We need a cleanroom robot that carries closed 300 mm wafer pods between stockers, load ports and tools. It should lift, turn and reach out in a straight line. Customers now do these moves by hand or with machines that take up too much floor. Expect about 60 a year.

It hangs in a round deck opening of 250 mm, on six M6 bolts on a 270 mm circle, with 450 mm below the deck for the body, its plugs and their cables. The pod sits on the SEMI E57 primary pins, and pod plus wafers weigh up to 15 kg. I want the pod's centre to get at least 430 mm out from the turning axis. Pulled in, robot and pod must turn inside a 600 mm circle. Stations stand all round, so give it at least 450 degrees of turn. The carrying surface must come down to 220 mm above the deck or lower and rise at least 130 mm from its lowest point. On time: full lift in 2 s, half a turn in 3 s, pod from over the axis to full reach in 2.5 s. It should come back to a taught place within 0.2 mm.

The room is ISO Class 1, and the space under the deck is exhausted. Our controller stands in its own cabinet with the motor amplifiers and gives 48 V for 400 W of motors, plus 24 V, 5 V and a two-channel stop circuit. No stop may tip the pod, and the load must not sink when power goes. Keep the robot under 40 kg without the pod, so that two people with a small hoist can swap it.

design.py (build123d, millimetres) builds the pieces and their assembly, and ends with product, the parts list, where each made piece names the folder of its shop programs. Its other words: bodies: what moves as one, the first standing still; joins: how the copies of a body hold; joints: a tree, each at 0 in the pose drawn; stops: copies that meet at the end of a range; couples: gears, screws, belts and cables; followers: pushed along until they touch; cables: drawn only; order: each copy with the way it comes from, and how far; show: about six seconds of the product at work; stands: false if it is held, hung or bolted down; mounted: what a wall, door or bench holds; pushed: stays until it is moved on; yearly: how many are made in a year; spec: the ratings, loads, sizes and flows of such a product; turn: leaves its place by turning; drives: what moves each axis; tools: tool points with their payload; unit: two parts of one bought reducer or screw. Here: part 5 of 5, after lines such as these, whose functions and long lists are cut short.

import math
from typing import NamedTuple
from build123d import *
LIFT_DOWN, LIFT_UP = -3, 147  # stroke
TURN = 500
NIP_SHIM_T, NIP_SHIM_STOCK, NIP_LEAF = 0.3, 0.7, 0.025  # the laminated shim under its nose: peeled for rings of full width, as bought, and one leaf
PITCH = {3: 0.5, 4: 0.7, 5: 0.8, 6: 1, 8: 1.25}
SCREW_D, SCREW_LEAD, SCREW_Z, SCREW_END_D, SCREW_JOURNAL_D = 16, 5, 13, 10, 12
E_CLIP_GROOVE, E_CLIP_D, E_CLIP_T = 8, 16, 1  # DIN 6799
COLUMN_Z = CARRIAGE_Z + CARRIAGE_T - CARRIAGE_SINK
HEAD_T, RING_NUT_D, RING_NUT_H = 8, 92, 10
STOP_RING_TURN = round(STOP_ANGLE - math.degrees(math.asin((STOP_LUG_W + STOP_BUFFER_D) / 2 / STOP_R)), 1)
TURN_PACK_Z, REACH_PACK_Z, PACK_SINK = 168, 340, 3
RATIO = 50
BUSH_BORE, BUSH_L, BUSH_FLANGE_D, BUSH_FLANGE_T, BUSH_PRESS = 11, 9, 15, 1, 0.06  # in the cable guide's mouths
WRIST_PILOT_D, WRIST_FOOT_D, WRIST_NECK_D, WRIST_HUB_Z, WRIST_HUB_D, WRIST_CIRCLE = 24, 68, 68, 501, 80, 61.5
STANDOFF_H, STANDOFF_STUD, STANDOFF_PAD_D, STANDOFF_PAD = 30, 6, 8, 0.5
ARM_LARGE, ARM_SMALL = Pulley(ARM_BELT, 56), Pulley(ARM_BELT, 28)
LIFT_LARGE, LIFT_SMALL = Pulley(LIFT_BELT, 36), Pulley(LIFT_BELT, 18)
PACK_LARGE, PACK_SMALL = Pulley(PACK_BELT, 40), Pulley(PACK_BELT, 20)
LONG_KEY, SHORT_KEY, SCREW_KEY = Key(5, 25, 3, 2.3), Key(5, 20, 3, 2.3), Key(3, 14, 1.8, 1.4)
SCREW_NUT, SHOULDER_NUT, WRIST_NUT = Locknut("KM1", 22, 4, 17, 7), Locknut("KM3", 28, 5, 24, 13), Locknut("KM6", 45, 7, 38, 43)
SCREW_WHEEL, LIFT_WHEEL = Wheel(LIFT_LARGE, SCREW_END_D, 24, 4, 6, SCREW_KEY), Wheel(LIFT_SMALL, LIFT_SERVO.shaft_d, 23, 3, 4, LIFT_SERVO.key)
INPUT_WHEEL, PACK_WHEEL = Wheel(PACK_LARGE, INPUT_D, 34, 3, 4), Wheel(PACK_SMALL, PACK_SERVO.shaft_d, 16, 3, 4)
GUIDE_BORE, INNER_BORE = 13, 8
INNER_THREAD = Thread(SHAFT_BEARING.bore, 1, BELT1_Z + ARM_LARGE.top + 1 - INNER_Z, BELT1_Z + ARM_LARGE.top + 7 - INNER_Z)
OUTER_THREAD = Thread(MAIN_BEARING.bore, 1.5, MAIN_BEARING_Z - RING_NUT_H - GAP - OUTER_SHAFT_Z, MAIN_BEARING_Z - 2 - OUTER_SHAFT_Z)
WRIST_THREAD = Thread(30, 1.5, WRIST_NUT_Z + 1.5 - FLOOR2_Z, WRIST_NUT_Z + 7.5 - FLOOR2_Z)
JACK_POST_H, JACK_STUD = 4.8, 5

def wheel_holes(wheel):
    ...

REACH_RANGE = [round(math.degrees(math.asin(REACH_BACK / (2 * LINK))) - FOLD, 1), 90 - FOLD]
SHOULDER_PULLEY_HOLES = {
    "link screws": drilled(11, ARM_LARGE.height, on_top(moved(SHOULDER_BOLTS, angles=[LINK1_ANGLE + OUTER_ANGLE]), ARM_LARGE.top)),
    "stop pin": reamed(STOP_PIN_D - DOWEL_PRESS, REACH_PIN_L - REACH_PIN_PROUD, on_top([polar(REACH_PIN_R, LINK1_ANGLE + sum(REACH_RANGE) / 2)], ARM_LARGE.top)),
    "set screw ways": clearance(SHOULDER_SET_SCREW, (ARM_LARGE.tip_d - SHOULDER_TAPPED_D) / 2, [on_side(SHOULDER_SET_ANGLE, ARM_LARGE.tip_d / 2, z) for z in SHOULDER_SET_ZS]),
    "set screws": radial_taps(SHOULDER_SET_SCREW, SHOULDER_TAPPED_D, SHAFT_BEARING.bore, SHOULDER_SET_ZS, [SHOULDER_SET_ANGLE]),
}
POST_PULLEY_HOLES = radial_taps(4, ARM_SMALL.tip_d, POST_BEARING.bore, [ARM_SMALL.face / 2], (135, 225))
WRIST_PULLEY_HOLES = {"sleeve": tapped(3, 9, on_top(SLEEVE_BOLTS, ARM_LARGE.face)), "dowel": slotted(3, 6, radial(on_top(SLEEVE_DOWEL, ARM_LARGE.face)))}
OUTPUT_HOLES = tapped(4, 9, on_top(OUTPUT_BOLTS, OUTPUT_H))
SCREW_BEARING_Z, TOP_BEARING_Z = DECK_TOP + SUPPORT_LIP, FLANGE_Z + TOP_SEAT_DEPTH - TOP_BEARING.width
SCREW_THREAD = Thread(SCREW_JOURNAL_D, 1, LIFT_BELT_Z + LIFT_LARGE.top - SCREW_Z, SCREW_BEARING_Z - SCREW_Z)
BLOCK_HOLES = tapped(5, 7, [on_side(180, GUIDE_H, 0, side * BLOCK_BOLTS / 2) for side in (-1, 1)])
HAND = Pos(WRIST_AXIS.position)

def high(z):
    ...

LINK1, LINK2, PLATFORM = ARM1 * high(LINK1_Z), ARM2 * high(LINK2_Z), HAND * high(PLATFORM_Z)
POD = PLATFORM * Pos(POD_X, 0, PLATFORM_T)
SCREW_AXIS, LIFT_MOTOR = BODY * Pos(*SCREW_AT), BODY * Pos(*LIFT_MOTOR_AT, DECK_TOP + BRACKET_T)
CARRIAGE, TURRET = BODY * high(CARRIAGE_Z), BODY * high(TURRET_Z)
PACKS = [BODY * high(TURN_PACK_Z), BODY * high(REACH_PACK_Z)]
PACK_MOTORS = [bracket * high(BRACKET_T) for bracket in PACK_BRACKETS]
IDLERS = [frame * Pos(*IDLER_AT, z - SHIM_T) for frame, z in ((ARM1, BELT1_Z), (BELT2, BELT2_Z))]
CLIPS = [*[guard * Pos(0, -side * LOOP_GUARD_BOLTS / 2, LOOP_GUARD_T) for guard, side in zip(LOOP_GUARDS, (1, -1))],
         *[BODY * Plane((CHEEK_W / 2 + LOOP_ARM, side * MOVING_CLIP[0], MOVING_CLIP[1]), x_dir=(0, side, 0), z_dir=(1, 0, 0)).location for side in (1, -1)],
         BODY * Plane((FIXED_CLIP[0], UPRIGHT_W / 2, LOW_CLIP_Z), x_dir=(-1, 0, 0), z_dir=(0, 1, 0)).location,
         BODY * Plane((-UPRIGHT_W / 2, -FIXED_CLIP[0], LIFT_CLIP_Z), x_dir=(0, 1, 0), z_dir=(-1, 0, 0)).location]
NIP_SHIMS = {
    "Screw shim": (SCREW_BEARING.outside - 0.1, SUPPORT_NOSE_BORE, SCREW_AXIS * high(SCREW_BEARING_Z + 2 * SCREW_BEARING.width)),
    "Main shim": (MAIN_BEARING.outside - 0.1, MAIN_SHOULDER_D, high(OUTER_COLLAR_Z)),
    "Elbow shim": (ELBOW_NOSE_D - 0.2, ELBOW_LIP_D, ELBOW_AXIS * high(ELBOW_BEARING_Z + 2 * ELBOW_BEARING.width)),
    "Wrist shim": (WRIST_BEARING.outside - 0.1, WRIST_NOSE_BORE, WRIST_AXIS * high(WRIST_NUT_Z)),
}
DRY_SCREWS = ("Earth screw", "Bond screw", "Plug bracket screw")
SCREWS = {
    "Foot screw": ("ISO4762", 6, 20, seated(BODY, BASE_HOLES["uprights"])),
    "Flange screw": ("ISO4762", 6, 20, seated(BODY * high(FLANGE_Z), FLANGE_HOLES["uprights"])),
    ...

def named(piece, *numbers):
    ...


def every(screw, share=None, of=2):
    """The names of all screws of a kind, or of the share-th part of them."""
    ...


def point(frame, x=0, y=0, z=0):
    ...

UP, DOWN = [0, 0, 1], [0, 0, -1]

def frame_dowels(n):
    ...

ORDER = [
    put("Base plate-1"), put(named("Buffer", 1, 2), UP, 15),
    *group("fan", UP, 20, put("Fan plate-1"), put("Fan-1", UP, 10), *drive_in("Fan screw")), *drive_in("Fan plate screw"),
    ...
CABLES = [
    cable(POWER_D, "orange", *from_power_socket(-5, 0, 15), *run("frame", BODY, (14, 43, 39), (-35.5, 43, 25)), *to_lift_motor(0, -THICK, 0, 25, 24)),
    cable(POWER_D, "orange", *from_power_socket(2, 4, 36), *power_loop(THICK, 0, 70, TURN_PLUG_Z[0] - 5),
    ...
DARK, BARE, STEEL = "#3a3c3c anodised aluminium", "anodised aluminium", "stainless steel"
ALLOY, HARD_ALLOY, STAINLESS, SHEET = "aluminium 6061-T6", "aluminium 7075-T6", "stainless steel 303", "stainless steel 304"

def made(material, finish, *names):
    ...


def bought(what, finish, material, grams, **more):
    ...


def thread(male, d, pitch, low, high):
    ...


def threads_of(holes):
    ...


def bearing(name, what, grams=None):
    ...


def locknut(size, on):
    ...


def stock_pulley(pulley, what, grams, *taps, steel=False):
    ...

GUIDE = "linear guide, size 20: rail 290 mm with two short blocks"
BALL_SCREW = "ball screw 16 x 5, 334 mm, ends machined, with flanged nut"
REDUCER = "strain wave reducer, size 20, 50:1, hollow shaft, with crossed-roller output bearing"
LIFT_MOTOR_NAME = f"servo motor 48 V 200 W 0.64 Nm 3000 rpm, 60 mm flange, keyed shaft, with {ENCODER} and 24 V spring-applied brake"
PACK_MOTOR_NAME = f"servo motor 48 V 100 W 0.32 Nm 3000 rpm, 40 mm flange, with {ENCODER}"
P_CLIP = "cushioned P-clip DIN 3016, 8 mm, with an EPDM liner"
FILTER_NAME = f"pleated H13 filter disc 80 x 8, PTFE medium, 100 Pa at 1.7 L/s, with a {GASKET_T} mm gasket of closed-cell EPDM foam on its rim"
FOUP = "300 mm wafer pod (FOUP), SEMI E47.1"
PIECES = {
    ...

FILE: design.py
    **made(SHEET, STEEL, "Fan plate", "Filter guard", "Socket plate", "Flag", "Loop guard", "Cable anchor", "Plug bracket", "Lead bridge", "Lead cover"),
    **made("stainless spring steel 301", STEEL, "Flexure"),
    **made("FR4", "green", "Interface board"),
    **{name: {"bought": f"{standard} M{size}x{length}", "finish": STEEL if name in DRY_SCREWS else "blackened steel"} for name, (standard, size, length, _) in SCREWS.items()},
    **{name: {"bought": "ISO2338 " + size} for name, size in (("Frame dowel", "5x16"), ("Cheek dowel", "5x16"), ("Stop pin", "8x20"), ("Reach pin", "8x28"), ("Foot dowel", "4x12"), ("Arm dowel", "4x12"),
                                                              ("Elbow dowel", "3x16"), ("Wrist dowel", "3x10"))},
    "Pulley clip": {"bought": f"DIN6799 {E_CLIP_GROOVE}"},
    "Idler shim": bought("shim ring 17 x 21 x 1.5", "steel", STAINLESS, 1.4), "Post shim": bought("shim ring 17 x 20 x 0.5", "steel", STAINLESS, 0.3),
    **{name: bought(f"laminated shim ring {bore:g} x {outside:g} x {NIP_SHIM_STOCK}, in leaves of {NIP_LEAF} that are peeled off to suit", STEEL, SHEET, round(0.0062 * (outside ** 2 - bore ** 2) * NIP_SHIM_T, 1))
       for name, (outside, bore, _) in NIP_SHIMS.items()},
    **{name: bought(f"parallel key DIN 6885 A {key.width}x{key.width}x{key.length}", "steel", "steel C45", grams) for name, key, grams in (("Shoulder key", LONG_KEY, 4.7), ("Key", SHORT_KEY, 3.7), ("Screw key", SCREW_KEY, 0.9))},
    **bearing("Main bearing", "crossed roller bearing RB8016 UU, sealed, 80x120x16", 700),
    **bearing("Elbow bearing", "angular contact ball bearing 71908 AC, 25 degrees, sealed, matched back to back, 40x62x12", 110),
    **bearing("Wrist bearing", "angular contact ball bearing 71907 AC, 25 degrees, sealed, matched back to back, 35x55x10", 75),
    **bearing("Screw bearing", "angular contact ball bearing 7001, sealed, matched back to back, 12x28x8", 21),
    **bearing("Top bearing", "BEARING 6000"), **bearing("Shaft bearing", "BEARING 6903"), **bearing("Post bearing", "BEARING 6803"), **bearing("Idler bearing", "BEARING 6903"),
    "Screw locknut": locknut(SCREW_NUT, SCREW_THREAD), "Shoulder locknut": locknut(SHOULDER_NUT, INNER_THREAD), "Wrist locknut": locknut(WRIST_NUT, WRIST_THREAD),
    "Rail": bought(GUIDE, "steel", "bearing steel 100Cr6", 600),
    "Rail block": bought(GUIDE, "steel", "bearing steel 100Cr6", 150, threads=threads_of(BLOCK_HOLES)),
    "Ball screw": bought(BALL_SCREW, "steel", "bearing steel 100Cr6", 450, threads=[thread(True, *SCREW_THREAD)]),
    "Ball nut": bought(BALL_SCREW, "steel", "bearing steel 100Cr6", 190),
    "Reducer case": bought(REDUCER, "steel", "alloy steel 42CrMo4", 680),
    "Reducer output": bought(REDUCER, "steel", "alloy steel 42CrMo4", 620, threads=threads_of(OUTPUT_HOLES)),
    "Wave generator": bought(REDUCER, "steel", "alloy steel 42CrMo4", 82),
    "Lift motor": bought(LIFT_MOTOR_NAME, "black paint", "aluminium A380", 1330), "Lift motor shaft": bought(LIFT_MOTOR_NAME, "steel", "steel C45", 68),
    "Pack motor": bought(PACK_MOTOR_NAME, "black paint", "aluminium A380", 350), "Pack motor shaft": bought(PACK_MOTOR_NAME, "steel", "steel C45", 20),
    "Lift motor pulley": stock_pulley(LIFT_SMALL, "flanged, bore 14 with keyway", 45, wheel_holes(LIFT_WHEEL), steel=True),
    "Screw pulley": stock_pulley(LIFT_LARGE, "flanged, bore 10 with keyway", 80, wheel_holes(SCREW_WHEEL)),
    "Pack motor pulley": stock_pulley(PACK_SMALL, "one flange, bore 8", 8, wheel_holes(PACK_WHEEL)),
    "Input pulley": stock_pulley(PACK_LARGE, "one flange, bore 26", 22, wheel_holes(INPUT_WHEEL)),
    "Shoulder pulley": stock_pulley(ARM_LARGE, "flanged, bore 17 with keyway, holes to order", 390, SHOULDER_PULLEY_HOLES["set screws"]),
    "Elbow pulley": stock_pulley(ARM_SMALL, "flanged, bore 20, holes to order", 75),
    "Post pulley": stock_pulley(ARM_SMALL, "flanged, bore 17 with keyway", 86, POST_PULLEY_HOLES),
    "Wrist pulley": stock_pulley(ARM_LARGE, "one flange, bore 70, holes to order", 148, WRIST_PULLEY_HOLES["sleeve"]),
    "Arm belt": bought("timing belt GT3 500-5MGT-25", "black rubber", "rubber", 50),
    "Lift belt": bought("timing belt HTD 260-5M-9", "black rubber", "rubber", 9),
    "Pack belt": bought("timing belt HTD 159-3M-9", "black rubber", "rubber", 4),
    "Buffer": bought("polyurethane buffer 15 x 10 with M4 stud", "yellow plastic", "TPU", 3, threads=[thread(True, 4, PITCH[4], -6, 0)]),
    "Stop buffer": bought("polyurethane buffer ring 18 x 10, 90 Shore A, a push fit on an 8 mm pin", "yellow plastic", "TPU", 2.5),
    # together they pass about 4 L/s; the column, going down at full speed, displaces 1.54, so air still flows inward at every gap
    "Fan": bought("high-pressure fan 40 x 40 x 28, 24 V 6.5 W, 535 Pa, 11 L/s", "black plastic", "PBT-GF30", 52),
    "Filter": bought(FILTER_NAME, "white", "felt", 8), "Filter gasket": bought(FILTER_NAME, "black rubber", "foam", 0.2),
    "Power socket": bought("M23 panel socket, 12 poles, 10 A, keyed", "nickel", "brass C360", 40),
    "Signal socket": bought("D-sub 25 panel socket, 5 A", "nickel", "steel DC01", 14),
    "Jack post": bought("D-sub jack post, 4-40 UNC, with M3 stud", "nickel", "brass C360", 0.8, threads=[thread(True, 3, PITCH[3], -JACK_STUD, 0)]),
    "Lead plug": bought("in-line plug pair, 4 poles, 1 A, keyed, with mounting ear", "black plastic", "PBT-GF30", 1),
    "Earth lug": bought("ring terminal M4 for the earth wire", "tin", "copper", 1),
    "Earth washer": bought("toothed lock washer DIN 6797 A 4.3", STEEL, SHEET, 0.1),  # its teeth are left out
    "Bond tag": bought("flag terminal M3 with a serrated eye, for the earth bond wire", "tin", "copper", 0.6),
    "Sensor": bought("convergent-beam optical sensor 24 V 15 mA, NPN, sees dark or bright faces up to 6 mm, with a 3-pin plug", "black plastic", "PBT-GF30", 4),
    "Cable clip": bought(P_CLIP, STEEL, SHEET, 3), "Clip liner": bought(P_CLIP, "black rubber", "rubber EPDM", 0.6),
    "Lead clip": bought("half clip for a flat pair 5 x 2.5, M3", "white plastic", "PA6", 0.1),
    "Guide bush": bought(f"flanged nylon bush {BUSH_BORE} x {GUIDE_BORE} x {BUSH_L + BUSH_FLANGE_T}, as a cable grommet", "white plastic", "PA6", 0.5),
    "Standoff": bought(f"hexagon standoff M3 x {STANDOFF_H}, male and female", STEEL, STAINLESS, 6,
                       threads=[thread(True, 3, PITCH[3], -STANDOFF_STUD, 0), thread(False, 3, PITCH[3], STANDOFF_H, STANDOFF_H - STANDOFF_STUD)]),
    "Pod shell": bought(FOUP, "#4a0c06 plastic", "PC", 2100, prop=True),
    "Pod door": bought(FOUP, "#4a0c06 plastic", "PC", 1000, prop=True),
    "Pod base": bought(FOUP, "black plastic", "PC", 750, prop=True),
    "Pod top flange": bought(FOUP, "#3a3c3c plastic", "PC", 180, prop=True),
    "Pod handle": bought(FOUP, "#3a3c3c plastic", "PC", 85, prop=True),
}
PIECES["Outer shaft"]["threads"] = [thread(True, *OUTER_THREAD)]
PIECES["Ring nut"]["threads"] = [thread(False, OUTER_THREAD.d, OUTER_THREAD.pitch, 0, RING_NUT_H)]


def pack_frame(n):
    """What stands still in the turn (1) or reach (2) drive."""
    return [*[f"{piece}-{n}" for piece in ("Reducer case", "Drive housing", "Pack motor bracket", "Pack motor", "Pack belt", "Cable anchor")], *named("Foot dowel", 2 * n - 1, 2 * n), f"Lock screw-{n + 1}",
            *numbered(("Cable clip", "Clip liner"), len(CLIPS) + n),
            *[name for screw in ("Drive screw", "Shaft foot screw", "Pack bracket screw", "Pack motor screw", "Anchor screw", "Anchor clip screw") for name in every(screw, n)]]


def numbered(pieces, *numbers):
    return [name for piece in pieces for name in named(piece, *numbers)]


def one_each(*pieces):
    return [piece + "-1" for piece in pieces]


def all_of(*kinds):
    return [name for screw in kinds for name in every(screw)]


LEAD_CLIP, BOND_TAG = ("Lead clip", "Lead clip screw"), ("Bond tag", "Bond screw")
BODIES = {
    "frame": ["Base plate-1"],
    "carriage": [*one_each("Carriage", "Flag", "Nut bracket", "Ball nut", "Column", "Column cap", "Main bearing outer", "Main shim", "Cable guide", "Brace"), *pack_frame(1), *named("Cheek", 1, 2), *named("Cheek dowel", 1, 2),
                 *named("Rail block", 1, 2, 3, 4), *named("Stop pin", 1, 2), *named("Stop buffer", 1, 2), *named("Loop arm", 1, 2), *named("Guide bush", 1, 2),
                 *numbered(("Cable clip", "Clip liner", "Clip screw"), 3, 4), *numbered(BOND_TAG, 1),
                 *all_of("Block screw", "Ball nut screw", "Nut bracket screw", "Cheek screw", "Brace screw", "Column screw", "Column cap screw", "Flag screw", "Loop arm screw")],
    "turret": [*one_each("Turret tube", "Turret head", "Flexure", "Output ring", "Reducer output", "Inner shaft", "Shaft bearing inner", "Shoulder spacer", "Shoulder pulley", "Shoulder locknut", "Shoulder key", "Reach pin"),
               *pack_frame(2), *all_of("Turret screw", "Flexure screw", "Head screw", "Shoulder pulley screw")],
    "link 1": [*one_each("Link 1", "Link 1 lid", "Floor plate", "Elbow cap", "Outer shaft", "Main bearing inner", "Ring nut", "Shaft bearing outer", "Arm dowel", "Stop bar", "Plug bracket", "Lead plug", "Lead plug screw",
                         "Idler bush", "Idler spacer", "Idler shim", "Idler screw", "Arm belt", "Elbow post", "Post bearing inner", "Post shim", "Post pulley", "Elbow shim"),
               "Reducer output-2", "Key-2", *named("Buffer", 5, 6), *named("Idler bearing inner", 1, 2), *named("Elbow bearing outer", 1, 2), *numbered(LEAD_CLIP, 1, 2, 3), *numbered(BOND_TAG, 2, 3),
               *all_of("Ring nut screw", "Outer shaft screw", "Shoulder screw", "Lid 1 screw", "Elbow cap screw", "Floor plate screw", "Elbow post screw", "Plug bracket screw", "Post pulley screw")],
    "link 2": [*one_each("Link 2", "Link 2 lid", "Elbow hub", "Elbow spacer", "Elbow pulley", "Post bearing outer", "Wrist post", "Wrist inner spacer", "Wrist locknut", "Lead bridge"), *named("Elbow dowel", 1, 2),
               "Idler bush-2", "Idler spacer-2", "Idler shim-2", "Idler screw-2", "Arm belt-2", *named("Idler bearing inner", 3, 4), *named("Elbow bearing inner", 1, 2), *named("Wrist bearing inner", 1, 2),
               *named("Standoff", 1, 2), *numbered(LEAD_CLIP, 4, 5), *numbered(BOND_TAG, 4), *all_of("Elbow pulley screw", "Hub screw", "Lid 2 screw")],
    "platform": [*one_each("Platform", "Lead cover", "Wrist hub", "Wrist sleeve", "Wrist pulley", "Wrist dowel", "Wrist outer spacer", "Wrist shim", "Pod shell", "Pod door", "Pod base", "Pod top flange"), *named("Pod handle", 1, 2),
                 *named("Wrist bearing outer", 1, 2), *named("Locating pin", 1, 2, 3), "Arm dowel-2", *named("Sensor", 4, 5), *named("Sensor screw", 4, 5), "Lead plug-2", "Lead plug screw-2",
                 *numbered(LEAD_CLIP, 6), *numbered(BOND_TAG, 5), *all_of("Wrist pulley screw", "Wrist hub screw", "Platform screw", "Lead cover screw")],
    "lift screw": [*one_each("Ball screw", "Screw locknut", "Screw key", "Screw pulley", "Pulley clip", "Top bearing inner"), *named("Screw bearing inner", 1, 2), *every("Screw pulley screw")],
    "lift rotor": [*one_each("Lift motor shaft", "Key", "Lift motor pulley"), *every("Motor pulley screw", 1)],
    **{f"{axis} input": [f"Wave generator-{n}", f"Input pulley-{n}", f"Input pulley screw-{n}"] for n, axis in ((1, "turn"), (2, "reach"))},
    **{f"{axis} rotor": [f"Pack motor shaft-{n}", f"Pack motor pulley-{n}", f"Motor pulley screw-{n + 2}"] for n, axis in ((1, "turn"), (2, "reach"))},
    **{f"idler {n}": [f"Idler roller-{n}", *named("Idler bearing outer", 2 * n - 1, 2 * n)] for n in (1, 2)},
    "stop ring": ["Stop ring-1"],
}


def pressed(piece, *others):
    return [[other, piece, "press"] for other in others]


def hinge(name, on, moves, frame, **more):
    return {"name": name, "type": "hinge", "on": on, "moves": moves, "at": point(frame), "axis": UP, **more}


product = {
    "name": "Cassette transport robot",
    "yearly": 60,
    "pieces": PIECES,
    "bodies": BODIES,
    "joins": [
        *pressed("Flange-1", "Top bearing outer-1"), *pressed("Elbow post-1", "Post bearing inner-1"), *pressed("Cable guide-1", *named("Guide bush", 1, 2)),
        *[join for n in (1, 2) for join in pressed(f"Idler roller-{n}", *named("Idler bearing outer", 2 * n - 1, 2 * n))],
        *[join for n in (1, 2) for join in (*pressed(f"Rail upright-{n}", *frame_dowels(n)), *pressed(f"Cheek-{n}", f"Cheek dowel-{n}"), *pressed(f"Stop buffer-{n}", f"Stop pin-{n}"),
                                            *pressed(f"Drive housing-{n}", *named("Foot dowel", 2 * n - 1, 2 * n)))],
        *pressed("Carriage-1", *named("Stop pin", 1, 2)), *pressed("Shoulder pulley-1", "Reach pin-1"), *pressed("Elbow hub-1", *named("Elbow dowel", 1, 2)),
        *pressed("Outer shaft-1", "Arm dowel-1"), *pressed("Wrist sleeve-1", "Wrist dowel-1"), *pressed("Wrist hub-1", "Arm dowel-2"),
        *pressed("Platform-1", *named("Locating pin", 1, 2, 3)), *[["Pod base-1", pin, "rests"] for pin in named("Locating pin", 1, 2, 3)],
    ],

    "joints": [
        {"name": "lift", "type": "slide", "on": "frame", "moves": "carriage", "at": point(CARRIAGE), "axis": UP, "range": [LIFT_DOWN, LIFT_UP]},
        hinge("turn", "carriage", "turret", high(TURN_PACK_Z), range=[-TURN / 2, TURN / 2]),
        hinge("reach", "turret", "link 1", LINK1, range=REACH_RANGE),
        hinge("elbow", "link 1", "link 2", LINK2, range=[-2 * angle for angle in REACH_RANGE[::-1]]),
        hinge("wrist", "link 2", "platform", HAND * high(WRIST_HUB_Z), range=REACH_RANGE),
        hinge("lift screw", "frame", "lift screw", SCREW_AXIS * high(SCREW_BEARING_Z)),
        hinge("lift rotor", "frame", "lift rotor", LIFT_MOTOR),
        hinge("turn input", "carriage", "turn input", PACKS[0]), hinge("turn rotor", "carriage", "turn rotor", PACK_MOTORS[0]),
        hinge("reach input", "turret", "reach input", PACKS[1]), hinge("reach rotor", "turret", "reach rotor", PACK_MOTORS[1]),
        hinge("idler 1", "link 1", "idler 1", IDLERS[0]), hinge("idler 2", "link 2", "idler 2", IDLERS[1]),
        hinge("stop ring", "carriage", "stop ring", high(COLUMN_Z), range=[-STOP_RING_TURN, STOP_RING_TURN]),
    ],
    "stops": [
        {"joint": "lift", "at": LIFT_DOWN, "between": ["Cheek-1", "Buffer-1"]}, {"joint": "lift", "at": LIFT_UP, "between": ["Carriage-1", "Buffer-3"]},
        {"joint": "stop ring", "at": STOP_RING_TURN, "between": ["Stop ring-1", "Stop buffer-1"]}, {"joint": "stop ring", "at": -STOP_RING_TURN, "between": ["Stop ring-1", "Stop buffer-2"]},
    ],
    "couples": [
        {"follows": "lift screw", "drive": "lift", "ratio": -360 / SCREW_LEAD, "between": ["Ball screw-1", "Ball nut-1"], "unit": True},
        {"follows": "lift rotor", "drive": "lift screw", "between": ["Lift motor pulley-1", "Screw pulley-1"], "belt": "Lift belt-1", "ratio": 2},
        *[couple for n, axis in ((1, "turn"), (2, "reach")) for couple in (
            {"follows": f"{axis} input", "drive": axis, "ratio": -RATIO, "between": [f"Wave generator-{n}", f"Reducer output-{n}"], "unit": True},
            {"follows": f"{axis} rotor", "drive": f"{axis} input", "between": [f"Pack motor pulley-{n}", f"Input pulley-{n}"], "belt": f"Pack belt-{n}", "ratio": 2})],
        # each driving pulley stands still on the body before the link that carries its belt, hence the minus signs
        {"follows": "elbow", "drive": "reach", "between": ["Elbow pulley-1", "Shoulder pulley-1"], "belt": "Arm belt-1", "ratio": -2},
        {"follows": "wrist", "drive": "elbow", "between": ["Wrist pulley-1", "Post pulley-1"], "belt": "Arm belt-2", "ratio": -0.5},
        # no belt is crossed: the idlers run on the belts' backs, which turns them the other way
        {"follows": "idler 1", "drive": "elbow", "between": ["Idler roller-1", "Elbow pulley-1"], "belt": "Arm belt-1", "crossed": True},
        {"follows": "idler 2", "drive": "wrist", "between": ["Idler roller-2", "Wrist pulley-1"], "belt": "Arm belt-2", "crossed": True},
    ],
    "followers": [{"joint": "stop ring", "between": ["Stop ring-1", "Turret tube-1"], "pushed": True}],
    "drives": [
        {"joint": "lift", "by": ["Lift motor-1", "Lift motor shaft-1"], "rated": 700, "peak": 2000, "speed": 100, "brake": True},
        # Motor and reducer give 22 N m, 56 at peak. The first arm belt carries the difference of the two torques, which the controller holds to 24 N m:
        # 540 N on a belt whose working pull is about 700
        {"joint": "turn", "by": ["Pack motor-1", "Pack motor shaft-1"], "rated": 16, "peak": 24, "speed": 90},
        {"joint": "reach", "by": ["Pack motor-2", "Pack motor shaft-2"], "rated": 16, "peak": 24, "speed": 110},
    ],
    "tools": [{"on": "Platform-1", "at": point(POD), "payload_kg": 15}],
    "cables": CABLES,
    "order": ORDER,
    "show": [
        {"move": {"reach": 110}, "seconds": 1.5}, {"move": {"lift": 50}, "seconds": 0.8}, {"move": {"reach": 0}, "seconds": 1.5},
        {"move": {"turn": -90, "lift": 140}, "seconds": 1.5}, {"move": {"reach": 110}, "seconds": 1.5},
    ],
    "stands": False,
    "mounted": ["Flange-1"],
    "spec": {"grams": 37200, "volts": 48, "watts": 400, "mates": [["Flange-1", "PCD 270"]]},
}
